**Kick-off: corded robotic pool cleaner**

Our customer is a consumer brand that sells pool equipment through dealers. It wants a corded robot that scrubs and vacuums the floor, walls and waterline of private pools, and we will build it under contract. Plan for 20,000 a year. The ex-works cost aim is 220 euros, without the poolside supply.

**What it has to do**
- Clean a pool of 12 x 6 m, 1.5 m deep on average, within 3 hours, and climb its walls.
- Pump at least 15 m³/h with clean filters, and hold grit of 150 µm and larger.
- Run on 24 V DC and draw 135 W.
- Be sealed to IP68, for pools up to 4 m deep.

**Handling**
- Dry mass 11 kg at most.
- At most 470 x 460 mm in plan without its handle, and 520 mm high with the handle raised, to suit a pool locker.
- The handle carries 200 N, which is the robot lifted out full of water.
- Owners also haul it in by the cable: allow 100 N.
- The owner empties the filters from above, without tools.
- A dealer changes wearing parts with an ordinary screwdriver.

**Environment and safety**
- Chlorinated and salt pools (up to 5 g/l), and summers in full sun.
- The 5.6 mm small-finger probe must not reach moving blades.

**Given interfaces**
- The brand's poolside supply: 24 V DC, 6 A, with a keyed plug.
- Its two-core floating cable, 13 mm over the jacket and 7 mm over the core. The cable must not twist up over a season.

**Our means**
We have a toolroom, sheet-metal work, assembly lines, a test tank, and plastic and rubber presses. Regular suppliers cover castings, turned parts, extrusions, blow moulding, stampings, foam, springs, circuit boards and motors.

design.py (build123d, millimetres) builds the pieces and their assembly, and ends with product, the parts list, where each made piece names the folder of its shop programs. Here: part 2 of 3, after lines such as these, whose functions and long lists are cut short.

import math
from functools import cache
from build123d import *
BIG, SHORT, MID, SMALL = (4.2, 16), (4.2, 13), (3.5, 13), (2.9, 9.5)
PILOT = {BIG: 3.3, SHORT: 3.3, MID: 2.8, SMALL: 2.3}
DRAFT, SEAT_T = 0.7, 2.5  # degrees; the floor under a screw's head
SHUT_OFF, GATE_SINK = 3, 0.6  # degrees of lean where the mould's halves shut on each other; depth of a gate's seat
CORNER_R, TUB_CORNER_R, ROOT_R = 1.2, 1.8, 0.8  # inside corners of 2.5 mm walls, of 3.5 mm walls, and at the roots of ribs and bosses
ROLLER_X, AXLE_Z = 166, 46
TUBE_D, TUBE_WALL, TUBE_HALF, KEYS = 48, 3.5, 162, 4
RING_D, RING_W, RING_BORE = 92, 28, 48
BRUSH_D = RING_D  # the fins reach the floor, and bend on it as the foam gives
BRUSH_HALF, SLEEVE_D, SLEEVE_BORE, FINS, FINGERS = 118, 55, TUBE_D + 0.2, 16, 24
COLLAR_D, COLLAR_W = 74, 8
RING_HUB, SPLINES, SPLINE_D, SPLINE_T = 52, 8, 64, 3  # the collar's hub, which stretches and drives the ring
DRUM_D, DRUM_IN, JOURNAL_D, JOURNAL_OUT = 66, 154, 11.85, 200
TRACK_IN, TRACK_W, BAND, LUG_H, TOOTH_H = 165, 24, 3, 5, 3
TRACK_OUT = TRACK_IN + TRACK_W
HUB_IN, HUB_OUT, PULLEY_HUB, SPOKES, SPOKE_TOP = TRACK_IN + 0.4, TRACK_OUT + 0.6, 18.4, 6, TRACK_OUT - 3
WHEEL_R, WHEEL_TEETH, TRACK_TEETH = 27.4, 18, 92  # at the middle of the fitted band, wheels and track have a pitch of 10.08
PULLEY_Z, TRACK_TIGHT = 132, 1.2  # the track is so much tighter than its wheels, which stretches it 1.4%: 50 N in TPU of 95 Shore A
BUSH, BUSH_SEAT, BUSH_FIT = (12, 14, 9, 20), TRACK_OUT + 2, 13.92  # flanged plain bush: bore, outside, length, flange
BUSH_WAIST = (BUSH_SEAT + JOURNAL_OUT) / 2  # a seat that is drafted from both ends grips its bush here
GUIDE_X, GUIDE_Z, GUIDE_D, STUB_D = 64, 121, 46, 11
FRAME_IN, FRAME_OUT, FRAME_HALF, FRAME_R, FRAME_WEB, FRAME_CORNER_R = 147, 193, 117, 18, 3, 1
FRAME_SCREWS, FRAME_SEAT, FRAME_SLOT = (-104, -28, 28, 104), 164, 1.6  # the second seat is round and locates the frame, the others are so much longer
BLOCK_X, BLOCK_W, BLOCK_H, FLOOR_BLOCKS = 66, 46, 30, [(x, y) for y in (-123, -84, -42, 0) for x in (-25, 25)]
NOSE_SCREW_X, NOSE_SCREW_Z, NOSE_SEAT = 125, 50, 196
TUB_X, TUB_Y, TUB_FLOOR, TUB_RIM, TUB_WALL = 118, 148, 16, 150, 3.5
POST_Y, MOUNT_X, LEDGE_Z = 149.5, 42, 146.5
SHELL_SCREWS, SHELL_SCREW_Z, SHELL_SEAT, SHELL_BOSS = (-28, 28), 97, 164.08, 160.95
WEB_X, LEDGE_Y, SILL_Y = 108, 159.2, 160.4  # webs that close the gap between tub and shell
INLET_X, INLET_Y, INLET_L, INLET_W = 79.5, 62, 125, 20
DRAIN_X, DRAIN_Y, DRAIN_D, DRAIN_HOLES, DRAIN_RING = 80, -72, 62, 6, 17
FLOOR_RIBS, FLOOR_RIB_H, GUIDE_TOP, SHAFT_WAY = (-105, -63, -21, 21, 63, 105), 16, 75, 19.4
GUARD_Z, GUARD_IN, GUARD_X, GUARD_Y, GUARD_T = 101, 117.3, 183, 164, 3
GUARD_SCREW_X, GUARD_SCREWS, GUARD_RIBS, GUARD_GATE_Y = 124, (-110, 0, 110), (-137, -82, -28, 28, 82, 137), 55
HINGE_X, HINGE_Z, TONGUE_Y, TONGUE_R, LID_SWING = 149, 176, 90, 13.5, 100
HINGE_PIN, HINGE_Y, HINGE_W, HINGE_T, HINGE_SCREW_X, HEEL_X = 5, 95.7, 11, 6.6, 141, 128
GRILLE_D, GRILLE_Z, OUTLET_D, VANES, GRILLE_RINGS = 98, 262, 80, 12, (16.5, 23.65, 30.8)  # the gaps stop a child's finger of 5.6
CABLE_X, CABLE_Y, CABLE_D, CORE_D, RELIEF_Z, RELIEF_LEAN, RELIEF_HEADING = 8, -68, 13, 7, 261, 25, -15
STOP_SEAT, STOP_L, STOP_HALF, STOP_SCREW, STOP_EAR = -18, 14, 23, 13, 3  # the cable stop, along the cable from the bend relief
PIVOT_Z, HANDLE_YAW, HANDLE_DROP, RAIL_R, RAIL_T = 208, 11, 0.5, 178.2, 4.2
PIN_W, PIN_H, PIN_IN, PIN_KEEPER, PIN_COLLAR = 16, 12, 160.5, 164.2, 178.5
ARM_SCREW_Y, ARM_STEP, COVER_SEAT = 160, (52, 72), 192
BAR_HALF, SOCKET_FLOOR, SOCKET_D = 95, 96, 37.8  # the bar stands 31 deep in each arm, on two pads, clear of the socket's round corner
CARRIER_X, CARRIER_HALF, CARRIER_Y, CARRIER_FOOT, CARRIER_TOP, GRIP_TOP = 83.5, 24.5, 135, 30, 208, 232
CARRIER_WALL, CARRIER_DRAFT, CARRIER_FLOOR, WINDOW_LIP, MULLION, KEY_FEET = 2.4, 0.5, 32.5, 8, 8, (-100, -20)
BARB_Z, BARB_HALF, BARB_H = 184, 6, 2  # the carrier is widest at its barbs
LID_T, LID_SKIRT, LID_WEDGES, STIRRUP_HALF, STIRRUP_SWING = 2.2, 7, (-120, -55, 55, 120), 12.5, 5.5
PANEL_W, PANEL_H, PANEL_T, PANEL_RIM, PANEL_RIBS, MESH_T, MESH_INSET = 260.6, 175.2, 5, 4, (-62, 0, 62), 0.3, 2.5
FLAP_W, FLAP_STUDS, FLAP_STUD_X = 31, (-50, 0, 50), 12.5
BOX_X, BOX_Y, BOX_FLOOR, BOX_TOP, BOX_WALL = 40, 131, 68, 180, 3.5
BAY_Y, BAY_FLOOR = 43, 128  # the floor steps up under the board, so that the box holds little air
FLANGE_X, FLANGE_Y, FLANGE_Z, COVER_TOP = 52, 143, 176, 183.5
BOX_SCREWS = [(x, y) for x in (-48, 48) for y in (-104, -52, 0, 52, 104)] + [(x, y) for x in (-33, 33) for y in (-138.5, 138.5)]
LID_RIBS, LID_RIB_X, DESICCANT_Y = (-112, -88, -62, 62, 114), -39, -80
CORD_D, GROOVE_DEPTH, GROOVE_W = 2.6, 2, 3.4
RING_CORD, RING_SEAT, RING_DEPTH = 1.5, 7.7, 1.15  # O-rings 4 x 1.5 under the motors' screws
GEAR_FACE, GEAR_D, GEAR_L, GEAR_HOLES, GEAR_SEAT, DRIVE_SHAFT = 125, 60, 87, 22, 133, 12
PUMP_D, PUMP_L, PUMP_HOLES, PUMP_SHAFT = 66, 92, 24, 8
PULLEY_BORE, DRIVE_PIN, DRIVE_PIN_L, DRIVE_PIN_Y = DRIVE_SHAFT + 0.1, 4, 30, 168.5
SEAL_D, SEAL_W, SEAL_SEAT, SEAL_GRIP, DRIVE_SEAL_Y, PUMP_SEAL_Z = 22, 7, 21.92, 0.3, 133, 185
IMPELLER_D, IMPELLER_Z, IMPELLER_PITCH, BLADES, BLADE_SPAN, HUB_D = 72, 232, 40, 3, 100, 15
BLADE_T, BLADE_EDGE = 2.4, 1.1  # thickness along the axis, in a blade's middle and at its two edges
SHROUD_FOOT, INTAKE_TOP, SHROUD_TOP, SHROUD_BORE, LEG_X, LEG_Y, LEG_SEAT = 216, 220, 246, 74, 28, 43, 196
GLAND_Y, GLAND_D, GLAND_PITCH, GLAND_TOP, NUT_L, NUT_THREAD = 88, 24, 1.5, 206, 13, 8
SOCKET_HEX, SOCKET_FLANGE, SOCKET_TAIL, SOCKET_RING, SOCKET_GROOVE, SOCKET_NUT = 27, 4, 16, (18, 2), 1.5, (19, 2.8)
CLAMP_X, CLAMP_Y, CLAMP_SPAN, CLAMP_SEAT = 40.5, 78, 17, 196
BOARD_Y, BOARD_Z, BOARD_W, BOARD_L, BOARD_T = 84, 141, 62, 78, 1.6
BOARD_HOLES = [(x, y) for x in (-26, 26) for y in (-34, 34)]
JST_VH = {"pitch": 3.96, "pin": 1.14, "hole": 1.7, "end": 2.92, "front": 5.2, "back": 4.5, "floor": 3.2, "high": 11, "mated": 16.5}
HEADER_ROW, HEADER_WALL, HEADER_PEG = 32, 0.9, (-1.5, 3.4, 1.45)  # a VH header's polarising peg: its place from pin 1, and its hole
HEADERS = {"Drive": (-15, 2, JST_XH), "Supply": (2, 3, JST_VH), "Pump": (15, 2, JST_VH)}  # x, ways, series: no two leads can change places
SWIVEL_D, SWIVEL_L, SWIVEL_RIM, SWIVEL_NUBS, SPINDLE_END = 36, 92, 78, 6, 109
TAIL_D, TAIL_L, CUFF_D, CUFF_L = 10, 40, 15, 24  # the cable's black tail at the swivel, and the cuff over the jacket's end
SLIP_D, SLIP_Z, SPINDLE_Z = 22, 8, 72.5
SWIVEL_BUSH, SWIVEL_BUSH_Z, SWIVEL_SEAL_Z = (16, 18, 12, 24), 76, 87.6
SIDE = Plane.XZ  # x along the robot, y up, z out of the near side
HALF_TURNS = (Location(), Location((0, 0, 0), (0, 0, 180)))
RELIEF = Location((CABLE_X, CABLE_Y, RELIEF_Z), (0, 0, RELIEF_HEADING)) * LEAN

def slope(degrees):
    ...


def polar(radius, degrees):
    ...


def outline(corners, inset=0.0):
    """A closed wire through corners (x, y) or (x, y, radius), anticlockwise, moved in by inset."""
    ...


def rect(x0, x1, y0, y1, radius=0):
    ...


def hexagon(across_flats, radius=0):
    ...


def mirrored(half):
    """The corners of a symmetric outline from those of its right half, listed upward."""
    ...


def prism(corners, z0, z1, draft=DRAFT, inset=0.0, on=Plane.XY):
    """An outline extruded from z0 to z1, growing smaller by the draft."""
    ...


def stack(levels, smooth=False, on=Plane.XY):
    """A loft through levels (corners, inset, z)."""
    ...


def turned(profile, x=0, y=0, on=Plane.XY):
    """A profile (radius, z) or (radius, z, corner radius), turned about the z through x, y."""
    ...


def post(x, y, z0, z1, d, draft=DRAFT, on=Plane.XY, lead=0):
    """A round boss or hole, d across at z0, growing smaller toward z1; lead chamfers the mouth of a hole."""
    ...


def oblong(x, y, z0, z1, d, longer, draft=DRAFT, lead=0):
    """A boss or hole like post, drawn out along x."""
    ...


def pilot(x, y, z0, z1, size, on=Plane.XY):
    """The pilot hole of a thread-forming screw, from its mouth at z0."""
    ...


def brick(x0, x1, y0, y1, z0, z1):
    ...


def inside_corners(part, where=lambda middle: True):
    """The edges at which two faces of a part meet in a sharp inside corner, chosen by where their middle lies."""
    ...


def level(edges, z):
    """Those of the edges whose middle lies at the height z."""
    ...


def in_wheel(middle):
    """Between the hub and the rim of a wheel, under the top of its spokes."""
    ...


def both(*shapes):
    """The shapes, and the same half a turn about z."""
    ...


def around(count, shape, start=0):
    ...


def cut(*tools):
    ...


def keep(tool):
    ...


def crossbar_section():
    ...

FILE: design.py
def make_crossbar():
    with BuildPart() as bar:
        extrude(crossbar_section(), amount=BAR_HALF, both=True)
    return bar.part


def keeper_seat():
    """The height of the pin's drafted top under the keeper screw."""
    return PIN_H / 2 - (PIN_COLLAR - PIN_KEEPER) * slope(0.5)


def make_pivot_pin():
    # y is up; the flat end runs in the pod, where a screw's head keeps it in
    face, end = PIN_COLLAR + 3, COVER_SEAT + 0.5
    with BuildPart() as pin:
        add([prism(rect(-PIN_W / 2, PIN_W / 2, -PIN_H / 2, PIN_H / 2, 1), PIN_COLLAR, PIN_IN, 0.5), post(0, 0, PIN_COLLAR, face, 24, 0)])
        add(turned([(0, face), (6, face), (5.93, end - 4.1), (5.45, end - 3.6), (3.62, end - 3.6), (3.58, end), (0, end)]))
        cut(*[prism(rect(side * 2.8, side * PIN_W, -3.3, 3.3, 1), PIN_IN - 0.5, PIN_COLLAR, 0.5) for side in (-1, 1)])
        cut(pilot(0, 0, end, PIN_COLLAR - 1, SHORT), pilot(0, PIN_KEEPER, -keeper_seat() - 0.1, 4.4, SMALL, SIDE), prism(rect(-1.1, 1.1, PIN_KEEPER + 3.6, PIN_COLLAR - 2.6, 1), -PIN_H / 2, 3.4, 0.5, 0, SIDE))
    return pin.part


# ---------------------------------------------------------------- rollers, tracks and wheels, each about its own z

def track_line(out=0.0):
    """The track's inner face, moved out, from the top of the pulley round the leading roller."""
    wrap, bend = WHEEL_R - TRACK_TIGHT, TRACK_TIGHT - (GUIDE_D / 2 + LUG_H + BAND)
    wheels = [(Vector(x, z), r + out) for x, z, r in ((0, PULLEY_Z, wrap), (-GUIDE_X, GUIDE_Z, bend), (-ROLLER_X, AXLE_Z, wrap), (ROLLER_X, AXLE_Z, wrap), (GUIDE_X, GUIDE_Z, bend))]
    top = Vector(0, PULLEY_Z + wrap + out)
    edges, at, way = [], top, Vector(-1, 0)
    for (a, ra), (b, rb) in zip(wheels, wheels[1:] + wheels[:1]):
        heading = math.atan2((b - a).Y, (b - a).X) - math.asin((rb - ra) / (b - a).length)
        left = Vector(-math.sin(heading), math.cos(heading))
        edges += [Edge.make_tangent_arc(at, way, a - left * ra), Edge.make_line(a - left * ra, b - left * rb)]
        at, way = b - left * rb, Vector(left.Y, -left.X)
    return Wire(edges + [Edge.make_tangent_arc(at, way, top)])


@cache
def track_teeth():
    """The place of each tooth on the middle of the band, which keeps its length as it bends: x along the track, y inward."""
    line = track_line(BAND / 2)
    return [Location(line.position_at(k / TRACK_TEETH), (0, 0, math.degrees(math.atan2(way.Y, way.X)))) for k in range(TRACK_TEETH) for way in [line.tangent_at(k / TRACK_TEETH)]]


def roller_phase():
    """The angle of the track's last tooth on the rear roller, about the near side's outward axis."""
    tooth = max((place.position for place in track_teeth()), key=lambda p: p.X)
    return math.degrees(math.atan2(tooth.Y - AXLE_Z, tooth.X - ROLLER_X))


def make_track():
    face = BAND / 2
    with BuildPart() as track:
        with BuildSketch():
            add(Face(track_line(BAND), [track_line()]))
            with Locations(*track_teeth()):
                Polygon((-2.25, face - 0.6), (2.25, face - 0.6), (1.4, face + TOOTH_H), (-1.4, face + TOOTH_H), align=None)  # steep flanks don't climb
            with Locations(*track_teeth()[::2]):
                Polygon((-2, -face - LUG_H), (2, -face - LUG_H), (3.4, 0.8 - face), (-3.4, 0.8 - face), align=None)
        extrude(amount=TRACK_W)
    return track.part


def toothed_rim(z0, z1):
    """The rim of a wheel that the track's teeth run in, with a gap on x."""
    gap = ((WHEEL_R, -6.5), (WHEEL_R - TOOTH_H - 0.3, -5.4), (WHEEL_R - TOOTH_H - 0.3, 5.4), (WHEEL_R, 6.5))
    teeth = [polar(r, 360 * k / WHEEL_TEETH + a) for k in range(WHEEL_TEETH) for r, a in gap]
    return stack([(teeth, 0, z0), (teeth, (z1 - z0) * slope(0.5), z1)]) - post(0, 0, z1 + 1, z0 - 1, 2 * (WHEEL_R - TOOTH_H - 2.15), 1)


def spokes(z0, inner, outer):
    return around(SPOKES, prism(rect(inner, outer, -1.1, 1.1), z0, SPOKE_TOP + 1, 0.5), 30)


def over_spokes(hub, rim=WHEEL_R - TOOTH_H - 2):
    """The ring between hub and rim that keeps the spokes clear of the side plate."""
    return turned([(hub, SPOKE_TOP), (rim, SPOKE_TOP), (rim + 0.12, HUB_OUT + 1), (hub - 0.12, HUB_OUT + 1)])


def make_roller_end():
    bore, web = TUBE_D / 2 - TUBE_WALL - 0.15, TUBE_HALF + 2.5
    with BuildPart() as end:
        add(turned([(0, TUBE_HALF), (bore - 2.7, TUBE_HALF, CORNER_R), (bore - 2.2, 138), (bore - 0.8, 138), (bore - 0.22, 139), (bore, TUBE_HALF), (DRUM_D / 2 - 2.6, TUBE_HALF, CORNER_R), (DRUM_D / 2 - 2.3, DRUM_IN),
                    (DRUM_D / 2, DRUM_IN), (DRUM_D / 2 - 0.2, web, 1.5), (0, web)]))
        cut(*around(KEYS, prism(rect(15, 23, -3.45, 3.45), 137, TUBE_HALF, 0.5)))  # slots for the tube's ribs
        add([toothed_rim(web, TRACK_OUT + 0.3), *spokes(web, 6.5, WHEEL_R - 4.4)])
        add(turned([(0, web), (7.6, web), (7.35, HUB_OUT), (JOURNAL_D / 2, HUB_OUT), (JOURNAL_D / 2 - 0.09, JOURNAL_OUT - 0.8), (JOURNAL_D / 2 - 0.8, JOURNAL_OUT), (0, JOURNAL_OUT)]))
        fillet(inside_corners(end.part, in_wheel), CORNER_R)
        cut(*around(SPOKES, post(13.4, 0, TUBE_HALF - 1, web + 1, 6, 0), 0))  # holes that flood and drain the tube
        cut(over_spokes(7.2), post(0, 0, TUBE_HALF - 1, JOURNAL_OUT - 2.5, 8.2, 1.2))
    return end.part


def pulley_blank():
    with BuildPart() as pulley:
        add([post(0, 0, TRACK_IN + 2.5, TRACK_IN, 2 * WHEEL_R - 8, 0), toothed_rim(TRACK_IN, TRACK_OUT + 0.3), *spokes(TRACK_IN + 2, 8, WHEEL_R - 4.4)])
        add(post(0, 0, HUB_IN, HUB_OUT, PULLEY_HUB))
    return pulley.part


def flatted_bore(d, z0, z1, grip, lead=0.5):
    """A drafted hole for a shaft with a flat, which narrows to a light press at the depth grip."""
    wider = grip * slope(0.55) - 0.02
    return post(0, 0, z0, z1, d + 2 * wider, 0.55, lead=lead) & prism(rect(-d, d / 2 - 1 + wider, -d, d), z0, z1, 0.55)


def drive_pulley_blank():
    """As moulded: the slot for the shaft's cross pin, and the hole with its lead-in, which a drill opens."""
    slot, floor = rect(-DRIVE_PIN / 2, DRIVE_PIN / 2, -DRIVE_PIN_L / 2, DRIVE_PIN_L / 2), DRIVE_PIN_Y + DRIVE_PIN / 2
    with BuildPart() as pulley:
        add([pulley_blank(), prism(slot, TRACK_IN + 2, floor + 2.5, 0.5, -2.8)])
        fillet(inside_corners(pulley.part, in_wheel), CORNER_R)
        cut(over_spokes(PULLEY_HUB / 2 - 0.4), prism(slot, TRACK_IN, floor, 0.5, -0.15), post(0, 0, TRACK_IN, TRACK_OUT + 1, DRIVE_SHAFT - 0.2, 0.55, lead=0.9))
    return pulley.part


def make_drive_pulley():
    # It slides onto the shaft and over the cross pin, and the side plate keeps it there
    with BuildPart() as pulley:
        add(drive_pulley_blank())
        cut(post(0, 0, TRACK_IN, TRACK_OUT + 1, PULLEY_BORE, 0))
    return pulley.part


def make_idler_pulley():
    with BuildPart() as pulley:
        add(pulley_blank())
        fillet(inside_corners(pulley.part, in_wheel), CORNER_R)
        cut(over_spokes(PULLEY_HUB / 2 - 0.4), post(0, 0, TRACK_IN, TRACK_OUT + 1, STUB_D + 0.3, 0.5, lead=0.5))
    return pulley.part


def make_guide_wheel():
    rim, hub, z0, z1 = GUIDE_D / 2, STUB_D / 2 + 0.15, HUB_IN, HUB_OUT
    with BuildPart() as wheel:
        add(turned([(hub + 0.5, z0), (rim, z0), (rim - 0.22, z1), (rim - 2.3, z1), (rim - 2.6, z0 + 2.5), (hub + 2.7, z0 + 2.5), (hub + 2.4, z1), (hub - 0.21, z1), (hub, z0 + 0.5)]))
        add(spokes(z0 + 2, hub + 1.5, rim - 1.5))
        fillet(inside_corners(wheel.part, in_wheel), CORNER_R)
        cut(over_spokes(hub + 2.25, rim - 2.15))
    return wheel.part


def tube_section():
    with BuildSketch() as section:
        Circle(TUBE_D / 2)
        Circle(TUBE_D / 2 - TUBE_WALL, mode=Mode.SUBTRACT)
        with PolarLocations(TUBE_D / 2 - TUBE_WALL - 0.5, KEYS):
            Polygon((-1.3, -2.6), (1.3, -3.4), (1.3, 3.4), (-1.3, 2.6), align=None)
        with PolarLocations(TUBE_D / 2, KEYS):
            Rectangle(4.4, 2.6, mode=Mode.SUBTRACT)
    return section.sketch


def make_roller_tube():
    # Its grooves key the brushes, and the ribs behind them the roller ends
    with BuildPart() as tube:
        extrude(tube_section(), amount=TUBE_HALF, both=True)
    return tube.part


def brush_sleeve():
    with BuildSketch() as section:
        Circle(SLEEVE_D / 2)
        Circle(SLEEVE_BORE / 2, mode=Mode.SUBTRACT)
        with PolarLocations(TUBE_D / 2, KEYS):
            Rectangle(3.8, 2.3)
    return section.sketch


def brush_fin(d, z0, z1):
    return prism([(SLEEVE_D / 2 - 1, -1.2), (d / 2, -0.6), (d / 2, 0.6), (SLEEVE_D / 2 - 1, 1.2)], z0, z1, 0)


def make_brush():
    slits = [BRUSH_HALF * (2 * k / FINGERS - 1) for k in range(1, FINGERS)]
    root, tip = SLEEVE_D / 2 - 1, BRUSH_D / 2
    with BuildPart() as fin:
        add(brush_fin(BRUSH_D, -BRUSH_HALF, BRUSH_HALF))
        cut(*[prism([(tip - 6, z - 0.6), (tip + 1, z - 1), (tip + 1, z + 1), (tip - 6, z + 0.6)], -2, 2, 0, 0, SIDE) for z in slits])
    with BuildPart() as brush:
        extrude(brush_sleeve(), amount=BRUSH_HALF, both=True)
        add([*around(FINS, fin.part), *[turned([(root, z - 1.1), (tip - 7, z - 0.7), (tip - 7, z + 0.7), (root, z + 1.1)]) for z in slits[2::3]]])
        cut(*[post(0, 0, way * BRUSH_HALF, way * (BRUSH_HALF - 3), SLEEVE_BORE + 2, 45) for way in (1, -1)])  # lead-ins
    return brush.part


def make_brush_collar():
    with BuildPart() as collar:
        extrude(brush_sleeve(), amount=COLLAR_W)
        add(around(FINS, brush_fin(COLLAR_D, 0, COLLAR_W)))
        # splined hub inside the climbing ring
        add(extrude(brush_sleeve(), amount=-RING_W, mode=Mode.PRIVATE) & post(0, 0, 0, -RING_W, RING_HUB + 0.5, 0.5))
        add(around(SPLINES, prism(rect(RING_HUB / 2 - 1, SPLINE_D / 2, -SPLINE_T / 2, SPLINE_T / 2), 0, 2 - RING_W, 1)))
    return collar.part


def make_climbing_ring():
    with BuildPart() as ring:
        with BuildSketch(Plane.XZ):
            with Locations(((RING_D + RING_BORE) / 4, 0)):
                RectangleRounded((RING_D - RING_BORE) / 2, RING_W, 3)
        revolve(axis=Axis.Z)
        cut(*around(SPLINES, prism(rect(RING_BORE / 2 - 2, SPLINE_D / 2, -SPLINE_T / 2, SPLINE_T / 2), RING_W / 2, -RING_W / 2, 1)))
    return ring.part


def make_side_frame():
    # A tray inside the track's loop, whose arms carry the rollers
    low, high, web = AXLE_Z - FRAME_R, AXLE_Z + FRAME_R, FRAME_OUT - FRAME_WEB
    tray = rect(-FRAME_HALF, FRAME_HALF, low, high, 4)
    with BuildPart() as frame:
        add([prism(rect(-ROLLER_X - FRAME_R, ROLLER_X + FRAME_R, low, high, FRAME_R), web, FRAME_OUT, 0), prism(tray, web, FRAME_IN, 0.5)])
        cut(prism(tray, FRAME_IN - 0.01, web, 0.5, 2.2))
        for side in (-1, 1):
            add([prism(rect(side * x - 1.1, side * x + 1.1, low + 1.5, high - 1.5), web + 1, FRAME_IN + 2, 0.5) for x in (BLOCK_X - BLOCK_W / 2 - 1.4, BLOCK_X + BLOCK_W / 2 + 1.4)])
            add([prism(rect(side * 112, side * 150, z - 1, z + 1), web + 1, FRAME_OUT + 3, 0) for z in (low + 5, high - 2)])
            add([post(side * ROLLER_X, AXLE_Z, web + 1, JOURNAL_OUT, 18, 0.5), post(side * NOSE_SCREW_X, NOSE_SCREW_Z, web, NOSE_SEAT, 9.4), post(side * NOSE_SCREW_X, NOSE_SCREW_Z, web + 1, web - 10, 9.4)])
            cut(post(side * ROLLER_X, AXLE_Z, web, BUSH_SEAT, BUSH[3] + 0.5, 0), *[post(side * ROLLER_X, AXLE_Z, z, BUSH_WAIST, BUSH[1], 0.6, lead=0.4) for z in (BUSH_SEAT, JOURNAL_OUT)])
            cut(pilot(side * NOSE_SCREW_X, NOSE_SCREW_Z, NOSE_SEAT, web - 11, BIG), post(side * BLOCK_X, AXLE_Z, web - 1, FRAME_OUT + 1, 22, 0))
        for x in FRAME_SCREWS:
            longer = 0 if x == FRAME_SCREWS[1] else FRAME_SLOT
            add(oblong(x, AXLE_Z, web + 1, FRAME_SEAT - 4, 14.6, longer))
            cut(oblong(x, AXLE_Z, FRAME_OUT + 1, FRAME_SEAT + 3, 9.8, longer), oblong(x, AXLE_Z, FRAME_SEAT + 4, FRAME_SEAT - 1, 4.6, longer, 0))
            cut(oblong(x, AXLE_Z, FRAME_SEAT - 4, FRAME_SEAT, 9.2, longer, lead=0.5))
        fillet(inside_corners(frame.part, lambda p: abs(p.X) < FRAME_HALF - 2 and FRAME_SEAT + 4 < p.Z < web + 1), FRAME_CORNER_R)
        fillet(inside_corners(frame.part, lambda p: abs(abs(p.X) - NOSE_SCREW_X) < 5 and p.Z < web + 1), FRAME_CORNER_R)
        fillet(inside_corners(frame.part, lambda p: abs(p.X) > ROLLER_X - 10 and abs(p.Z - FRAME_OUT) < 0.1), FRAME_CORNER_R)
    return frame.part


def make_buoyancy_block():
    with BuildPart() as block:
        with BuildSketch():
            RectangleRounded(BLOCK_W, BLOCK_H, 3)
        extrude(amount=FRAME_OUT - FRAME_WEB - FRAME_IN, taper=1)
    return block.part

# ---------------------------------------------------------------- chassis, valves and filters

def tub_room():
    room = prism(rect(-TUB_X, TUB_X, -TUB_Y, TUB_Y, 10), FLANGE_Z + 0.01, TUB_FLOOR + TUB_WALL, DRAFT, TUB_WALL)
    return room.fillet(TUB_CORNER_R, room.edges().group_by(Axis.Z)[0])


def tub_posts():
    """The posts that carry the motor box."""
    return [(x, y) for x in (-MOUNT_X, MOUNT_X) for y in (-POST_Y, POST_Y)]


def bypass_web():
    """A rib that runs from guard to guard along the shell's inner face, so that water comes in by the filters only."""
    sill, end = GUARD_Z - GUARD_T, GUARD_IN - 0.4
    half = [(WEB_X - 2.6, sill), (end, sill), (end, GUARD_Z), (WEB_X, GUARD_Z), (WEB_X, TUB_RIM)]
    arch = [(WEB_X - 2.6, LEDGE_Z), *mirrored(half), (2.6 - WEB_X, LEDGE_Z)]
    return prism(arch, TUB_Y - 11, SILL_Y + 1, 0.5, 0, SIDE) & prism([(-120, sill - 1), (-120, TUB_RIM + 1), (-LEDGE_Y, TUB_RIM + 1), (-SILL_Y - 0.2, sill - 1)], -130, 130, 0, 0, Plane.YZ)


def shaft_way(top):
    """The slot that the drive shaft drops into."""
    half, low = SHAFT_WAY / 2, PULLEY_Z - SHAFT_WAY / 2
    return mirrored([(half, low, half - 0.7), (half + (top - low) * slope(1.6), top)])


def carrier_taper(z):
    """How far the carrier's walls lie in at that height."""
    return abs(BARB_Z - z) * slope(CARRIER_DRAFT)


def make_chassis():
    floor, inlet = TUB_FLOOR + TUB_WALL, rect(INLET_X - INLET_W / 2, INLET_X + INLET_W / 2, INLET_Y - INLET_L / 2, INLET_Y + INLET_L / 2, 2)
    with BuildPart() as tub:
        add(prism(rect(-TUB_X, TUB_X, -TUB_Y, TUB_Y, 10), FLANGE_Z, TUB_FLOOR))
        cut(*both(prism([(50, FLANGE_Z + 1), (64, TUB_RIM), (130, TUB_RIM), (130, FLANGE_Z + 1)], -160, 160, 0, 0, SIDE)))
        keep(prism(mirrored([(TUB_X + 1, 0), (TUB_X + 1, GUARD_Z - GUARD_T), (TUB_X - 1, GUARD_Z - GUARD_T), (TUB_X - 1.9, FLANGE_Z + 1)]), -160, 160, 0, 0, SIDE))
        # side walls: webs up to the shell, posts, bosses of the shell and the side frames, wheel stubs
        add(both(bypass_web()))
        fillet(inside_corners(tub.part, lambda p: abs(p.X) < WEB_X - 2 and GUARD_Z < p.Z < LEDGE_Z + 1), CORNER_R)
        add(both(*[post(x, SHELL_SCREW_Z, TUB_Y - 3, SHELL_BOSS, 9.6, on=SIDE) for x in SHELL_SCREWS]))
        add(both(*[prism([(x - 4.5, TUB_Y - 3), (x + 4.5, TUB_Y - 3), (x + 4.3, POST_Y + 4.4, 4.2), (x - 4.3, POST_Y + 4.4, 4.2)], FLANGE_Z - 19, FLANGE_Z, 0) for x in (-MOUNT_X, MOUNT_X)]))
        add(both(*[post(x, AXLE_Z, TUB_Y - 3, FRAME_SEAT, 9.3, on=SIDE) for x in FRAME_SCREWS]))
        stubs = [(turn, x, GUIDE_Z) for turn in HALF_TURNS for x in (-GUIDE_X, GUIDE_X)] + [(HALF_TURNS[1], 0, PULLEY_Z)]
        for turn, x, z in stubs:
            add([turn * post(x, z, TUB_Y - 3, TRACK_OUT + 1, STUB_D + 0.35, 0.5, SIDE), turn * prism(rect(x - 1.2, x + 1.2, z - 9, z + 9), TUB_Y - 3, TRACK_IN, 0.5, 0, SIDE)])
        fillet(inside_corners(tub.part, lambda p: abs(p.X) < MOUNT_X and abs(p.Y) < TUB_Y and p.Z < GUARD_Z + 4), ROOT_R)
        cut(tub_room())
        cut(*[turn * post(x, z, TRACK_OUT + 1, TUB_Y - 6, PILOT[BIG] + 0.15, 0.5, SIDE, 0.5) for turn, x, z in stubs], *both(*[pilot(x, AXLE_Z, FRAME_SEAT, TUB_Y, BIG, SIDE) for x in FRAME_SCREWS]))
        cut(*[pilot(x, y, FLANGE_Z, FLANGE_Z - 16, BIG) for x, y in tub_posts()], *both(*[pilot(x, SHELL_SCREW_Z, SHELL_BOSS, TUB_Y - 1.5, BIG, SIDE) for x in SHELL_SCREWS]))
        cut(prism(shaft_way(FLANGE_Z + 1), TUB_Y + 12, TUB_Y - 6, 0.5, 0, SIDE))
        # end walls: bosses of the guards, and a relief that keeps the wall off each guard's gate vestige
        cut(*both(prism(rect(TUB_X - 1 - GATE_SINK, TUB_X + 1, GUARD_GATE_Y - 8, GUARD_GATE_Y + 8), GUARD_Z - GUARD_T, TUB_RIM + 1, -0.6)))
        for y in GUARD_SCREWS:
            add(both(post(GUARD_SCREW_X, y, GUARD_Z - GUARD_T, GUARD_Z - 19, 9), prism(rect(TUB_X - 2, GUARD_SCREW_X - 3, y - 1.1, y + 1.1), GUARD_Z - GUARD_T, GUARD_Z - 19)))
            cut(*both(pilot(GUARD_SCREW_X, y, GUARD_Z - GUARD_T, GUARD_Z - 20, BIG)))
        # floor: inlets, seats and guides of the filter carriers, ribs, drain holes
        add(both(prism(inlet, floor - 1, CARRIER_FOOT, DRAFT, -2.8), prism(rect(CARRIER_X - 18, CARRIER_X + 18, -123, -120.8), floor - 1, CARRIER_FOOT)))
        cut(*both(prism(inlet, TUB_FLOOR - 1, CARRIER_FOOT + 1, DRAFT, -0.3)))
        play = 0.4 - carrier_taper(floor - 1)
        inner, outer = CARRIER_X - CARRIER_HALF - play, CARRIER_X + CARRIER_HALF + play
        for side in (-1, 1):
            add(both(prism(rect(CARRIER_X - 1.4, CARRIER_X + 1.4, side * (CARRIER_Y + play), side * (TUB_Y - 3)), floor - 1, GUIDE_TOP, 0.5)))
            add(both(prism(rect(inner - 2.8, inner, side * (CARRIER_Y - 9), side * (TUB_Y - 3)), floor - 1, GUIDE_TOP, 0.5), prism(rect(outer, TUB_X - 3, side * 124, side * 126.8), floor - 1, GUIDE_TOP, 0.5)))
        add([prism(rect(-52, 52, y - 1.2, y + 1.2), floor - 1, floor + FLOOR_RIB_H, 1) for y in FLOOR_RIBS])
        add(prism(rect(-1.2, 1.2, -TUB_Y + 4, TUB_Y - 4), floor - 1, floor + FLOOR_RIB_H, 1))
        fillet(inside_corners(tub.part, lambda p: abs(p.X) < TUB_X - 4 and abs(p.Y) < TUB_Y - 4.5 and floor - 0.5 < p.Z < GUIDE_TOP + 1), ROOT_R)
        cut(*both(post(DRAIN_X, DRAIN_Y, 10, 25, 5, 0), *[Pos(DRAIN_X, DRAIN_Y) * hole for hole in around(DRAIN_HOLES, post(DRAIN_RING, 0, 10, 25, 13.5, 0))]))
    return tub.part


def make_shaft_shield():
    # It fills the slot in the tub's wall and web, so that no water comes in past the drive shaft's seal
    mouth, base = LEDGE_Y - 0.2, DRIVE_SEAL_Y + SEAL_W + 0.5
    with BuildPart() as shield:
        add(prism(shaft_way(TUB_RIM), mouth, base, 0.5, 0.1))
        cut(prism(shaft_way(TUB_RIM), mouth + 0.01, base + 2, 0.5, 2.1), post(0, PULLEY_Z, base, base + 3, DRIVE_SHAFT + 0.7, 0, lead=0.4))
        fillet(inside_corners(shield.part), ROOT_R)
    return shield.part


def stud_head(z, way):
    """The profile of a rubber stud's head, which is pulled through a 5 mm hole."""
    return [(2.5, z), (3.3, z), (3.3, z + way * 0.6), (1.6, z + way * 4), (0, z + way * 4)]


def make_drain_valve():
    with BuildPart() as valve:
        add(turned([(0, -2.2), (10, -2.2), (DRAIN_D / 2, -1.2), (DRAIN_D / 2, 0), (2.5, 0), *stud_head(TUB_WALL, 1)]))
    return valve.part


def carrier_outline():
    return rect(-CARRIER_HALF, CARRIER_HALF, -CARRIER_Y, CARRIER_Y, 4.4)


def carrier_room():
    return prism(carrier_outline(), CARRIER_TOP + 0.01, CARRIER_FLOOR, CARRIER_DRAFT, CARRIER_WALL - carrier_taper(CARRIER_TOP))


def panel_seat(z):
    """The inner face of the carrier's side wall, which the flow presses a panel on."""
    return CARRIER_HALF - CARRIER_WALL + (z - BARB_Z) * slope(CARRIER_DRAFT)


def make_filter_carrier():
    """An open box. The panels slide into it from above, and bear outward on the lips all round its windows."""
    off, reach = INLET_X - CARRIER_X, INLET_L / 2 - 3
    slot = panel_seat(CARRIER_FLOOR - 1) - PANEL_T - 0.2
    with BuildPart() as carrier:
        add([prism(carrier_outline(), BARB_Z, z, CARRIER_DRAFT) for z in (CARRIER_FOOT, CARRIER_TOP)])
        add(both(stack([(rect(-half, half, CARRIER_Y - 1.5, CARRIER_Y + high), 0, z) for half, high, z in ((BARB_HALF, BARB_H, BARB_Z), (BARB_HALF - 0.5, -0.1, CARRIER_TOP))])))
        cut(carrier_room())
        for side in (-1, 1):
            window = rect(side * MULLION / 2, side * (PANEL_W / 2 + 2 - WINDOW_LIP), CARRIER_FLOOR + WINDOW_LIP, CARRIER_TOP - WINDOW_LIP - 1, 6)
            cut(*both(prism(window, CARRIER_HALF + 1, CARRIER_HALF - 5, 3, 0, Plane.YZ)))
            add(both(prism(rect(slot - 4.2, slot, side * (PANEL_W / 2 - 5), side * (CARRIER_Y - 0.9)), CARRIER_FLOOR - 1, BARB_Z, CARRIER_DRAFT) & prism(carrier_outline(), BARB_Z, CARRIER_FOOT, CARRIER_DRAFT, 1)))
        # Turned the wrong way round, the feet stand on the chassis's inlet, and the lid won't shut
        add([prism(rect(-18, 18, y - 1.2, y + 1.2), CARRIER_FOOT + 1, TUB_FLOOR + TUB_WALL + 0.5, 1) for y in KEY_FEET])
        cut(prism(rect(off - INLET_W / 2, off + INLET_W / 2, INLET_Y - reach, INLET_Y + reach, 2), CARRIER_FOOT - 1, CARRIER_FLOOR + 1, 0))
        cut(*[post(FLAP_STUD_X, INLET_Y + y, CARRIER_FOOT - 1, CARRIER_FLOOR + 1, 5, 0) for y in FLAP_STUDS])
    return carrier.part


def stirrup_eye():
    """The opening of a stirrup, which a barb of the carrier lies in."""
    return prism(rect(-BARB_HALF - 0.4, BARB_HALF + 0.4, CARRIER_Y + 0.2, CARRIER_Y + 7), BARB_Z - 0.1, CARRIER_TOP + LID_T + 1, -SHUT_OFF)


def make_filter_cap():
    """It ties the carrier's rims together and wedges the panels outward; a finger pulls each stirrup off its barb."""
    top, rim, foot = CARRIER_TOP + LID_T, CARRIER_HALF - carrier_taper(CARRIER_TOP) + 0.15, BARB_Z - 4
    wedge, grip = panel_seat(CARRIER_TOP) - PANEL_T - 0.1, rect(-7, 7, -45, 45, 6)
    with BuildPart() as cap:
        add([prism(rect(-rim - 2.1, rim + 2.1, -CARRIER_Y - 2.4, CARRIER_Y + 2.4, 3), CARRIER_TOP, top), prism(grip, top - 0.5, GRIP_TOP, 1)])
        add(both(prism(rect(rim, rim + 2.1, 1 - CARRIER_Y, CARRIER_Y - 1), CARRIER_TOP, CARRIER_TOP - LID_SKIRT, 2)))
        add([stack([(rect(-half, half, y - t, y + t), 0, CARRIER_TOP - drop) for half, t, drop in ((wedge, 0.9, 0), (wedge - 0.1, 0.85, 4), (wedge - 4, 0.75, 11))]) for y in LID_WEDGES])
        add(both(prism(rect(-STIRRUP_HALF, STIRRUP_HALF, CARRIER_Y + 0.05, CARRIER_Y + 2.4), CARRIER_TOP, foot, 0.5)))
        add(both(prism(rect(-BARB_HALF, BARB_HALF, CARRIER_Y + 1, CARRIER_Y + 6, 1), foot + 2, foot, 0)))
        cut(prism(grip, CARRIER_TOP, GRIP_TOP - LID_T, 1, LID_T), *both(stirrup_eye()))
    return cap.part


def make_inlet_flap():
    with BuildPart() as flap:
        with BuildSketch():
            RectangleRounded(FLAP_W, INLET_L - 2, 3)
        extrude(amount=1.5)
        add([turned([(0, 0.5), (2.5, 0.5), *stud_head(CARRIER_FOOT - CARRIER_FLOOR, -1)], FLAP_STUD_X, y) for y in FLAP_STUDS])
    return flap.part


def panel_outline():
    return rect(-PANEL_W / 2, PANEL_W / 2, -PANEL_H / 2, PANEL_H / 2, 5)


def make_filter_panel():
    """The mesh lies on the dirty side, and the ribs behind it; the rim's top seals on the carrier."""
    wide, high = (PANEL_W - PANEL_RIM) / 2, (PANEL_H - PANEL_RIM) / 2
    corner, diagonal = math.degrees(math.atan2(high, wide)), math.hypot(wide, high) - 1.5
    with BuildPart() as panel:
        add([prism(panel_outline(), 0, z, 1) - prism(panel_outline(), z + 1, -1, 1, inset) for z, inset in ((PANEL_T, PANEL_RIM), (PANEL_T / 2, 2 * PANEL_RIM))])
        for x, angle, reach in ((0, 0, wide), (0, corner, diagonal), (0, -corner, diagonal), *((x, 90, high) for x in PANEL_RIBS)):
            add(Location((x, 0, 0), (0, 0, angle)) * prism(rect(-reach, reach, -1.6, 1.6), 0, PANEL_T - 0.2, 1.5))
        cut(prism(panel_outline(), -1, MESH_T, 0, MESH_INSET))
    return panel.part


def make_filter_mesh():
    with BuildPart() as mesh:
        with BuildSketch():
            add(Face(outline(panel_outline(), MESH_INSET)))
        extrude(amount=MESH_T)
    return mesh.part


# ---------------------------------------------------------------- motor unit

def box_outline():
    return rect(-BOX_X, BOX_X, -BOX_Y, BOX_Y, 10)


def box_step(wall=0.0):
    """What the raised floor of the board's bay takes from the box."""
    foot = BAY_Y - (BAY_FLOOR - BOX_FLOOR) * slope(DRAFT)
    return prism([(foot, BOX_FLOOR - 1), (FLANGE_Y + 5, BOX_FLOOR - 1), (FLANGE_Y + 5, BAY_FLOOR), (BAY_Y, BAY_FLOOR, 2)], -60, 60, 0, -wall, Plane.YZ)


def box_room():
    room = prism(box_outline(), BOX_TOP + 0.01, BOX_FLOOR + BOX_WALL, DRAFT, BOX_WALL) - box_step(BOX_WALL)
    return room.fillet(TUB_CORNER_R, room.edges().filter_by(lambda edge: edge.bounding_box().max.Z < BAY_FLOOR + 2 * BOX_WALL))


def gear_screws():
    return [(x, PULLEY_Z + z) for x in (-GEAR_HOLES, GEAR_HOLES) for z in (-GEAR_HOLES, GEAR_HOLES)]


def make_motor_box():
    with BuildPart() as box:
        add([prism(box_outline(), BOX_TOP, BOX_FLOOR), prism(rect(-FLANGE_X, FLANGE_X, -FLANGE_Y, FLANGE_Y, 6), BOX_TOP, FLANGE_Z)])
        fillet(inside_corners(box.part), TUB_CORNER_R)
        add([prism(rect(x - 5.5, x + 5.5, math.copysign(FLANGE_Y - 3, y), y + math.copysign(4.5, y), 4), BOX_TOP, FLANGE_Z) for x, y in tub_posts()])
        add([post(x, y, FLANGE_Z + 1, FLANGE_Z - 9, 7) for x, y in BOX_SCREWS])
        for x, y in BOX_SCREWS[:10]:
            add(prism(rect(math.copysign(BOX_X - 3, x), x - math.copysign(2.6, x), y - 1.7, y + 1.7), FLANGE_Z + 1, BOX_FLOOR + 6, 0.5))
        fillet(inside_corners(box.part, lambda p: abs(p.X) < BOX_X + 1 and abs(p.Y) < BOX_Y - 20 and BOX_FLOOR + 10 < p.Z < FLANGE_Z - 10), ROOT_R)
        add([post(0, PULLEY_Z, BOX_Y - 3, DRIVE_SEAL_Y + SEAL_W + 0.5, SEAL_D + 7, on=SIDE), *[post(x, z, BOX_Y - 3, GEAR_SEAT, 12, on=SIDE) for x, z in gear_screws()]])
        fillet(inside_corners(box.part, lambda p: p.Y < 5 - BOX_Y and p.Z < FLANGE_Z + 0.1), ROOT_R)
        cut(box_step(), box_room())
        cut(prism(box_outline(), BOX_TOP + 0.01, BOX_TOP - GROOVE_DEPTH, 0, -0.5 - GROOVE_W / 2) - prism(box_outline(), BOX_TOP + 1, BOX_TOP - 3, 0, GROOVE_W / 2 - 0.5))
        # seats of the gear motor, posts of the board
        add([brick(x - 3.6, x + 3.6, -BOX_Y + 2.5, -GEAR_FACE, BOX_FLOOR + 1, PULLEY_Z + GEAR_HOLES + 6) for x in (-GEAR_HOLES, GEAR_HOLES)])
        add([post(x, BOARD_Y + y, BAY_FLOOR + 1, BOARD_Z, 6.8) for x, y in BOARD_HOLES])
        cut(*[pilot(x, BOARD_Y + y, BOARD_Z, BAY_FLOOR + BOX_WALL, SMALL) for x, y in BOARD_HOLES], *[pilot(x, y, BOX_TOP, FLANGE_Z - 10, MID) for x, y in BOX_SCREWS])
        cut(*[post(x, y, BOX_TOP + 1, FLANGE_Z - 1, 4.6, 0) for x, y in tub_posts()])
        cut(post(0, PULLEY_Z, DRIVE_SEAL_Y + SEAL_W + 0.5, DRIVE_SEAL_Y, SEAL_SEAT, 0, SIDE, 0.6), post(0, PULLEY_Z, DRIVE_SEAL_Y + 1, GEAR_FACE - 1, 18.1, 0, SIDE))
        for x, z in gear_screws():
            cut(post(x, z, GEAR_SEAT + 1, GEAR_FACE - 1, 4.3, 0, SIDE), post(x, z, GEAR_SEAT + 1, GEAR_SEAT - RING_DEPTH, RING_SEAT, 0, SIDE))
    return box.part


def make_box_gasket():
    with BuildPart() as gasket:
        path = outline(box_outline(), -0.5)
        with BuildSketch(Plane(path.position_at(0), z_dir=path.tangent_at(0))):
            Circle(CORD_D / 2)
        sweep(path=path)
    return gasket.part


def shroud_legs():
    return [(x, y) for x in (-LEG_X, LEG_X) for y in (-LEG_Y, LEG_Y)]


def clamp_posts():
    return [(CLAMP_X + dx, y) for y in (-CLAMP_Y, CLAMP_Y) for dx in (-CLAMP_SPAN / 2, CLAMP_SPAN / 2)]


def make_box_lid():
    with BuildPart() as lid:
        add(prism(rect(-FLANGE_X, FLANGE_X, -FLANGE_Y, FLANGE_Y, 6), BOX_TOP, COVER_TOP))
        add(prism(box_outline(), BOX_TOP + 1, BOX_TOP - 3, 3, BOX_WALL + 0.2) - prism(box_outline(), BOX_TOP - 4, BOX_TOP, 3, BOX_WALL + 1.9))  # spigot
        add([prism(rect(-34, 28, y - 1.1, y + 1.1), COVER_TOP - 1, COVER_TOP + 5, 1) for y in LID_RIBS])
        add(prism(rect(LID_RIB_X - 1.1, LID_RIB_X + 1.1, -BOX_Y + 1, BOX_Y - 1), COVER_TOP - 1, COVER_TOP + 5, 1))
        add([post(0, 0, COVER_TOP - 1, PUMP_SEAL_Z + SEAL_W + 0.5, SEAL_D + 7), Pos(0, GLAND_Y) * prism(hexagon(SOCKET_HEX + 6, 3), COVER_TOP - 1, COVER_TOP + SOCKET_FLANGE)])
        add([*[post(x, y, COVER_TOP - 1, LEG_SEAT, 7.6) for x, y in shroud_legs()], *[post(x, y, COVER_TOP - 1, CLAMP_SEAT, 6.4) for x, y in clamp_posts()]])
        fillet(level(inside_corners(lid.part), COVER_TOP), ROOT_R)
        add([prism(rect(CLAMP_X - 6.5, CLAMP_X + 6.5, y - 1.2, y + 1.2), COVER_TOP - 1, CLAMP_SEAT - CORE_D / 2) for y in (-CLAMP_Y, CLAMP_Y)])
        cut(post(0, 0, PUMP_SEAL_Z + SEAL_W + 0.5, PUMP_SEAL_Z, SEAL_SEAT, 0, lead=0.6), post(0, 0, PUMP_SEAL_Z + 1, BOX_TOP - 1, 18.1, 0))
        for y in (-PUMP_HOLES, PUMP_HOLES):
            cut(post(0, y, COVER_TOP + 1, BOX_TOP - 1, 4.3, 0), post(0, y, COVER_TOP + 1, COVER_TOP - RING_DEPTH, RING_SEAT, 0))
        cut(Pos(0, GLAND_Y) * prism(hexagon(SOCKET_HEX + 0.5), COVER_TOP + SOCKET_FLANGE + 1, COVER_TOP, 1.5), post(0, GLAND_Y, COVER_TOP + 1, BOX_TOP - 1, SOCKET_TAIL + 0.3, 0))
        cut(*[pilot(x, y, LEG_SEAT, COVER_TOP, MID) for x, y in shroud_legs()], *[pilot(x, y, CLAMP_SEAT, COVER_TOP + 2, SMALL) for x, y in clamp_posts()])
        cut(*[post(x, y, COVER_TOP + 1, BOX_TOP - 1, 3.9, 0) for x, y in BOX_SCREWS])
    return lid.part


def blade(low, high, inner=HUB_D / 2 - 1.5, outer=IMPELLER_D / 2, taper=0.0):
    """A left-handed helical vane between two heights over its middle face, each face drawn in by taper at the edges; turned anticlockwise, it drives the water up."""
    sections = []
    for k in range(-3, 4):
        angle, thinner = BLADE_SPAN * k / 6, taper * (k / 3) ** 2
        sections.append(Location((0, 0, IMPELLER_PITCH * angle / 360), (0, 0, -angle)) * SIDE.location * outline(rect(inner, outer, low + thinner, high - thinner)))
    return Solid.make_loft(sections)


def make_impeller():
    with BuildPart() as impeller:
        add(turned([(0, -10), (HUB_D / 2, -10), (HUB_D / 2 - 0.2, 10, 1), (0, 10)]))
        add(around(BLADES, blade(-20, 0) & post(0, 0, -10, 10, HUB_D + 0.4, -0.6)))  # under each blade the hub is drafted the other way
        add(around(BLADES, blade(-BLADE_T / 2, BLADE_T / 2, HUB_D / 2 - 1, taper=(BLADE_T - BLADE_EDGE) / 2)))
        cut(flatted_bore(PUMP_SHAFT, -10, 7, 15.5), post(0, 0, 11, 6, 4.3, 0))
    return impeller.part


def make_pump_shroud():
    bore = SHROUD_BORE / 2
    with BuildPart() as shroud:
        add(turned([(bore, SHROUD_FOOT), (bore + 2.6, SHROUD_FOOT), (bore + 2.9, SHROUD_TOP), (bore + 0.3, SHROUD_TOP)]))
        for x, y in shroud_legs():
            add([post(x, y, SHROUD_TOP, LEG_SEAT - 4, 12.8, 0.5), Rot(0, 0, math.degrees(math.atan2(y, x))) * prism(rect(bore + 1.5, math.hypot(x, y) - 5, -1.5, 1.5), SHROUD_TOP, SHROUD_FOOT)])
            cut(post(x, y, SHROUD_TOP + 1, LEG_SEAT + SEAT_T, 8.4, 0.5), post(x, y, LEG_SEAT + 3, LEG_SEAT - 1, 3.9, 0), post(x, y, LEG_SEAT - 4, LEG_SEAT, 7.7, lead=0.4))
        fillet(inside_corners(shroud.part, lambda p: math.hypot(p.X, p.Y) < bore + 4), CORNER_R)
        # The intake guard has the outlet's gaps, and its innermost ring clears the pump's shaft
        add([turned([(r - 0.85, SHROUD_FOOT), (r + 0.85, SHROUD_FOOT), (r + 0.75, INTAKE_TOP), (r - 0.75, INTAKE_TOP)]) for r in (9.35, *GRILLE_RINGS)])
        add(around(VANES, prism(rect(9, bore + 1, -1, 1), SHROUD_FOOT, INTAKE_TOP, 1), 15))
    return shroud.part


def gland_nut_blank():
    return prism(hexagon(29, 3), -NUT_L, 3, 0.5).cut(post(0, 0, -NUT_L, 0, GLAND_D - GLAND_PITCH, 0.55), post(0, 0, -1, 4, 13.5, 0))


def make_gland_nut():
    with BuildPart() as nut:
        add(gland_nut_blank())
        cut(post(0, 0, -NUT_L, NUT_THREAD - NUT_L, GLAND_D, 0))
    return nut.part


def make_gland_grommet():
    # Squeezed 15% between the cable and the socket's barrel
    with BuildPart() as grommet:
        add(turned([(CORE_D / 2 - 0.5, -6), (8.3, -6), (9.1, -5), (9.1, 0), (10.5, 0), (10.5, 2.4), (CORE_D / 2 - 0.5, 2.4)]))
    return grommet.part


def make_cable_clamp():
    # Its arch is 0.8 lower than the cable, and grips it
    half, r = CLAMP_SPAN / 2 + 3.6, CORE_D / 2
    with BuildPart() as clamp:
        add(prism(rect(-half, half, -3.6, 3.6, 3.6), 0, 2.2, 0))
        add(prism(mirrored([(r + 2, 0), (r + 1.9, r + 1.9, r + 1.5)]), -3.4, 3.4, 0, 0, SIDE))
        cut(prism(mirrored([(r + 0.1, -1), (r, r - 0.8, r - 0.3)]), -5, 5, 0, 0, SIDE), *[post(x, 0, 3, -1, 3.2, 0) for x in (-CLAMP_SPAN / 2, CLAMP_SPAN / 2)])
    return clamp.part


def header_pins(ways, series):
    return [(series["pitch"] * (k - (ways - 1) / 2), 0) for k in range(ways)]


def header_pegs(ways, series):
    return [(header_pins(ways, series)[0][0] + HEADER_PEG[0], HEADER_PEG[1])] if series is JST_VH else []


def make_control_board():
    with BuildPart() as board:
        with BuildSketch():
            RectangleRounded(BOARD_W, BOARD_L, 2)
            with Locations(*BOARD_HOLES):
                Circle(1.6, mode=Mode.SUBTRACT)
            for x, ways, series in HEADERS.values():
                for holes, d in ((header_pins(ways, series), series["hole"]), (header_pegs(ways, series), HEADER_PEG[2])):
                    for hole in holes:
                        with Locations((x + hole[0], HEADER_ROW + hole[1])):
                            Circle(d / 2, mode=Mode.SUBTRACT)
        extrude(amount=BOARD_T)
    return board.part


# ---------------------------------------------------------------- cable swivel

def make_swivel_body():
    r = SWIVEL_D / 2
    with BuildPart() as body:
        add(turned([(CABLE_D / 2, -10), (9, -10), (9.3, 0), (r - 0.8, 2, 3), (r, SWIVEL_RIM), (r - 2.4, SWIVEL_RIM), (r - 3.2, 4.5, 1), (CABLE_D / 2 - 0.15, 2.5)]))
        add(around(4, prism(rect(SLIP_D / 2 - 2.5, r - 2, -1.2, 1.2), 3, 30, 0.5) - post(0, 0, 30, SLIP_Z, SLIP_D + 0.52, 0.55, lead=0.8)))
    return body.part


def make_swivel_cap():
    """The bush is pressed in from the inside, and the seal from the outside."""
    r, top, bush, seal = SWIVEL_D / 2, SWIVEL_L - SWIVEL_RIM, SWIVEL_BUSH_Z - SWIVEL_RIM, SWIVEL_SEAL_Z - SWIVEL_RIM
    bore, waist = SWIVEL_BUSH[1] / 2, (bush + seal) / 2
    with BuildPart() as cap:
        add(turned([(13.6, -4), (r - 2.6, -4), (r - 2.45, 0), (r, 0), (r - 0.2, top, 4), (12.3, top), (12, top - 0.4), (11.96, seal), (bore, seal), (bore - 0.06, waist),
                    (bore, bush + 0.4), (bore + 0.4, bush), (11.2, bush), (11.35, seal - 2.2), (13.35, seal - 2.2)]))
        add(around(SWIVEL_NUBS, prism(rect(r - 1, r + 1.5, -1.5, 1.5, 1), 0, 4, 2)))
    return cap.part


def make_swivel_spindle():
    """Its flange takes the cable's pull to the bush; a flat turns the slip ring's rotor, which is free to slide."""
    r, flange, end = SWIVEL_BUSH[0] / 2, SWIVEL_BUSH_Z - 1 - SPINDLE_Z, SPINDLE_END - SPINDLE_Z
    with BuildPart() as spindle:
        add(turned([(0, -10), (6.4, -10), (6.5, 0), (12, 0), (12, flange), (r, flange), (r - (end - 1 - flange) * slope(0.5), end - 1), (r - 0.7, end), (TAIL_D / 2 + 0.2, end), (TAIL_D / 2 - 0.05, 12), (0, 12)]))
        cut(flatted_bore(8.2, -10, 13, 22))
    return spindle.part


# ---------------------------------------------------------------- springs and bought parts

def make_pan_screw(d, length, head, high, tip):
    with BuildPart() as screw:
        add(turned([(0, -length), (d / 2 - tip[0], -length), (d / 2, tip[1] - length), (d / 2, 0), (head / 2, 0), (head / 2, high, 0.55 * high), (0, high)]))
        cut(*[Rot(0, 0, angle) * brick(-0.5 * d, 0.5 * d, -0.11 * d, 0.11 * d, 0.4 * high, high + 1) for angle in (0, 90)])
    return screw.part


def make_tapping_screw(d, length):
    return make_pan_screw(d, length, 1.9 * d, 0.83 * d, (0.4 * d, 0.8 * d))


def make_machine_screw(length):
    return make_pan_screw(4, length, 8, 3.1, (0.45, 0.48))


def make_flange_screw(length):
    """M4 with a cross recess; its flange covers the seat of an O-ring."""
    with BuildPart() as screw:
        add([make_machine_screw(length), post(0, 0, 0, 0.8, 9.4, 0)])
    return screw.part


def make_washer():
    with BuildPart() as washer:
        add(turned(rect(2.15, 4.5, 0, 0.8)))
    return washer.part


def make_bush(bore, outside, length, flange):
    """A flanged plain bush, with its bore as pressed in; the flange stands on z = 0."""
    r, foot = bore / 2 + 0.04, 1 - length
    with BuildPart() as bush:
        add(turned([(r, foot), (outside / 2 - 0.46, foot), (outside / 2, foot + 0.8), (outside / 2, 0), (flange / 2, 0), (flange / 2, 1), (r + 0.3, 1), (r, 0.7)]))
    return bush.part


def make_dowel(d, length):
    with BuildPart() as dowel:
        Cylinder(d / 2, length, align=(Align.CENTER, Align.CENTER, Align.MIN))
        chamfer(dowel.edges().filter_by(GeomType.CIRCLE), 0.4)
    return dowel.part


def make_panel_nut(d, across_flats, thick):
    with BuildPart() as nut:
        add(prism(hexagon(across_flats), 0, thick, 0))
        cut(post(0, 0, -1, thick + 1, d, 0))
    return nut.part


def make_o_ring(bore, cord):
    with BuildPart() as ring:
        Torus((bore + cord) / 2, cord / 2)
    return ring.part


def make_spring(outside, wire, fitted, free):
    with BuildPart() as spring:
        add(turned(rect(outside / 2 - wire, outside / 2, 0, fitted)))
    return spring.part


def make_shaft_seal(shaft, outside=SEAL_D, width=SEAL_W):
    """DIN 3760 type AS; its lips press on the shaft, and its rubber case is sold 0.15 to 0.3 over size."""
    r, h = shaft / 2, (outside - shaft) / 2
    case = [(r + a * h, b * width) for a, b in ((0.93, 0), (1, 0.1), (1, 0.9), (0.93, 1), (0.76, 1), (0.72, 0.95), (0.72, 0.28))]
    lips = [(r - SEAL_GRIP + a * width, b * width) for a, b in ((0.3, 0.28), (0.36, 0.8), (0.3, 0.95), (0.23, 0.95), (0, 0.72), (0.2, 0.28), (0, 0.1), (0, 0.04), (0.22, 0))]
    with BuildPart() as seal:
        add(turned(case + lips))
    return seal.part


def make_gear_motor():
    """The flange's face lies on z = 0."""
    with BuildPart() as motor:
        add(prism(rect(-GEAR_D / 2, GEAR_D / 2, -GEAR_D / 2, GEAR_D / 2, 7), 0, -8, 0))
        add(turned([(0, 6), (0, -GEAR_L), (GEAR_D / 2 - 2, -GEAR_L, 3), (GEAR_D / 2 - 2, -72), (GEAR_D / 2 - 1, -72), (GEAR_D / 2 - 1, -32), (GEAR_D / 2 - 3, -32), (GEAR_D / 2 - 3, -4), (9, -4), (9, 6)]))
        add([brick(x - 2.4, x + 2.4, GEAR_D / 2 - 4, GEAR_D / 2 + 4, -80.4, -79.6) for x in (-5, 5)])  # terminals
        cut(post(0, 0, 7, -20, DRIVE_SHAFT + 0.1, 0), *[post(x, z - PULLEY_Z, 1, -9, 4, 0) for x, z in gear_screws()])
    return motor.part


def motor_shaft(d, length):
    return turned([(0, -20), (d / 2, -20), (d / 2, length - 1.5), (d / 2 - 0.7, length), (0, length)])


def make_gear_motor_shaft():
    with BuildPart() as shaft:
        add(motor_shaft(DRIVE_SHAFT, JOURNAL_OUT - GEAR_FACE))
        cut(post(0, DRIVE_PIN_Y - GEAR_FACE, -DRIVE_SHAFT, DRIVE_SHAFT, DRIVE_PIN + 0.05, 0, SIDE))  # the pin slides, and the pulley's slot keeps it in
    return shaft.part

def make_pump_motor():
    """The mounting face lies on z = 0."""
    r = PUMP_D / 2
    with BuildPart() as motor:
        add(turned([(0, 4), (0, -PUMP_L), (11, -PUMP_L), (12, 5 - PUMP_L), (r, 5 - PUMP_L, 3), (r, -72), (r - 0.5, -72), (r - 0.5, -10), (r, -10), (r, 0, 1.5), (9, 0), (9, 4)]))
        add(Rot(0, 0, 35) * brick(-6, 6, -r - 6, r + 6, 4 - PUMP_L, 13 - PUMP_L))  # brush holders with the terminals
        cut(post(0, 0, 5, -20, PUMP_SHAFT + 0.1, 0), *[post(0, y, 1, -10, 4, 0) for y in (-PUMP_HOLES, PUMP_HOLES)])
    return motor.part


def make_pump_motor_shaft():
    length = IMPELLER_Z + 7 - BOX_TOP
    with BuildPart() as shaft:
        add(motor_shaft(PUMP_SHAFT, length))
        cut(brick(PUMP_SHAFT / 2 - 1, PUMP_SHAFT, -PUMP_SHAFT, PUMP_SHAFT, length - 17.5, length + 1), post(0, 0, length + 1, length - 11, 4, 0))
    return shaft.part


def make_power_socket():
    """Its hexagon takes the gland nut's torque; the lock nut on its tail draws the O-ring onto the lid."""
    r, top, tail = GLAND_D / 2, GLAND_TOP - COVER_TOP, SOCKET_TAIL / 2
    with BuildPart() as socket:
        add(prism(hexagon(SOCKET_HEX, 1), 0, SOCKET_FLANGE, 0))
        add(turned([(0, -8), (tail, -8), (tail, 0), (r, 0), (r, top - 4), (r - 1, top - 3.4), (r - 1, top), (9.3, top), (8.7, top - 0.6), (8.7, 5), (0, 5)]))
        cut(*around(3, post(3.2, 0, 6, -2, 2, 0)), turned(rect(SOCKET_RING[0] / 2, SOCKET_RING[0] / 2 + 2.7, -1, SOCKET_GROOVE)))
    return socket.part


def make_power_plug():
    with BuildPart() as plug:
        add([prism([(*polar(10, 120 * k), 3.5) for k in range(3)], 0, GLAND_TOP - COVER_TOP - 11, 0), *around(3, post(3.2, 0, 1, -6, 2, 0))])
    return plug.part


def header_outline(ways, series):
    half = header_pins(ways, series)[-1][0] + series["end"]
    return rect(-half, half, -series["front"], series["back"])


def make_board_header(ways, series):
    """JST XH or VH, with a shroud that no wider plug enters."""
    with BuildPart() as header:
        add(prism(header_outline(ways, series), 0, series["high"], 0))
        cut(prism(header_outline(ways, series), series["floor"], series["high"] + 1, 0, HEADER_WALL - 0.1))
        add([post(x, y, -3.5, series["high"] - 1, series["pin"], 0) for x, y in header_pins(ways, series)])
        for x, y in header_pegs(ways, series):
            add(post(x, y, 1, -2.5, HEADER_PEG[2] - 0.15, 0))
    return header.part


def make_lead_plug(ways, series):
    with BuildPart() as plug:
        add(prism(header_outline(ways, series), series["floor"], series["mated"], 0, HEADER_WALL))
        cut(*[post(x, y, series["floor"] - 1, series["high"] - 0.5, series["pin"], 0) for x, y in header_pins(ways, series)])
    return plug.part


def make_desiccant():
    with BuildPart() as sachet:
        Box(44, 58, 14, align=(Align.CENTER, Align.CENTER, Align.MIN))
        fillet(sachet.edges(), 5)
    return sachet.part


def make_slip_ring_stator():
    with BuildPart() as stator:
        add(turned([(0, 0), (SLIP_D / 2, 0), (SLIP_D / 2, 44), (4.05, 44), (4.05, 24), (0, 24)]))
    return stator.part


def make_slip_ring_rotor():
    with BuildPart() as rotor:
        add(post(0, 0, 24, 74, 8, 0))
        cut(brick(3, 5, -5, 5, 52, 75))
    return rotor.part


def make_supply_plug():
    with BuildPart() as plug:
        add(turned([(0, 0), (8, 0), (11, 26), (13, 26), (13, 40), (15, 40, 1), (15, 58, 1), (11, 58), (11, 64), (8.5, 64), (8.5, 72), (7, 72), (7, 62), (0, 62)]))
    return plug.part


# ---------------------------------------------------------------- places

def down(x, y, z):
    """A screw that is driven downward."""
    return Location((x, y, z))


def up(x, y, z):
    return Location((x, y, z), (180, 0, 0))


STANCE = Location((0, 0, 0), (0, 0, -90))
SIDES = [turn * SIDE.location for turn in HALF_TURNS]  # near, far
ENDS = HALF_TURNS  # rear, front
ROLLERS = [SIDE.location * Location((side * ROLLER_X, AXLE_Z, 0), (0, 0, side * roller_phase())) for side in (-1, 1)]  # front, rear
BOTH_WAYS = (Location(), Location((0, 0, 0), (180, 0, 0)))
YOKE = Location((0, 0, PIVOT_Z), (0, 0, -HANDLE_YAW))
PINS = [YOKE * side for side in SIDES]
ARMS = [YOKE * Plane((0, 0, 0), x_dir=(0, 0, -side), z_dir=(0, side, 0)).location for side in (-1, 1)]
CARRIERS = [end * Pos(CARRIER_X, 0, 0) for end in ENDS]
PANEL_FOOT = Location((panel_seat(CARRIER_FLOOR), 0, CARRIER_FLOOR), (0, CARRIER_DRAFT, 0)) * Plane.YZ.location
PANELS = [carrier * turn * PANEL_FOOT * Pos(0, PANEL_H / 2, -PANEL_T) for carrier in CARRIERS for turn in HALF_TURNS]
HINGES = [end * Pos(HINGE_X, y, HINGE_Z) for end in ENDS for y in (-HINGE_Y, HINGE_Y)]
# The foam lies on the gear motor's side, and trims the robot to about 0.5 kg in the water
BLOCKS = [*(SIDES[0] * Pos(x, AXLE_Z, FRAME_IN) for x in (-BLOCK_X, BLOCK_X)), *(Pos(x, y, TUB_FLOOR + TUB_WALL) for x, y in FLOOR_BLOCKS)]
PULLEYS = [side * Location((0, PULLEY_Z, 0), (0, 0, 90)) for side in SIDES]
GEAR = SIDE.location * Pos(0, PULLEY_Z, GEAR_FACE)
STOPS = [RELIEF * Location((0, 0, STOP_SEAT), (0, 0, angle)) for angle in (90, 270)]
BOARD = Pos(0, BOARD_Y, BOARD_Z)
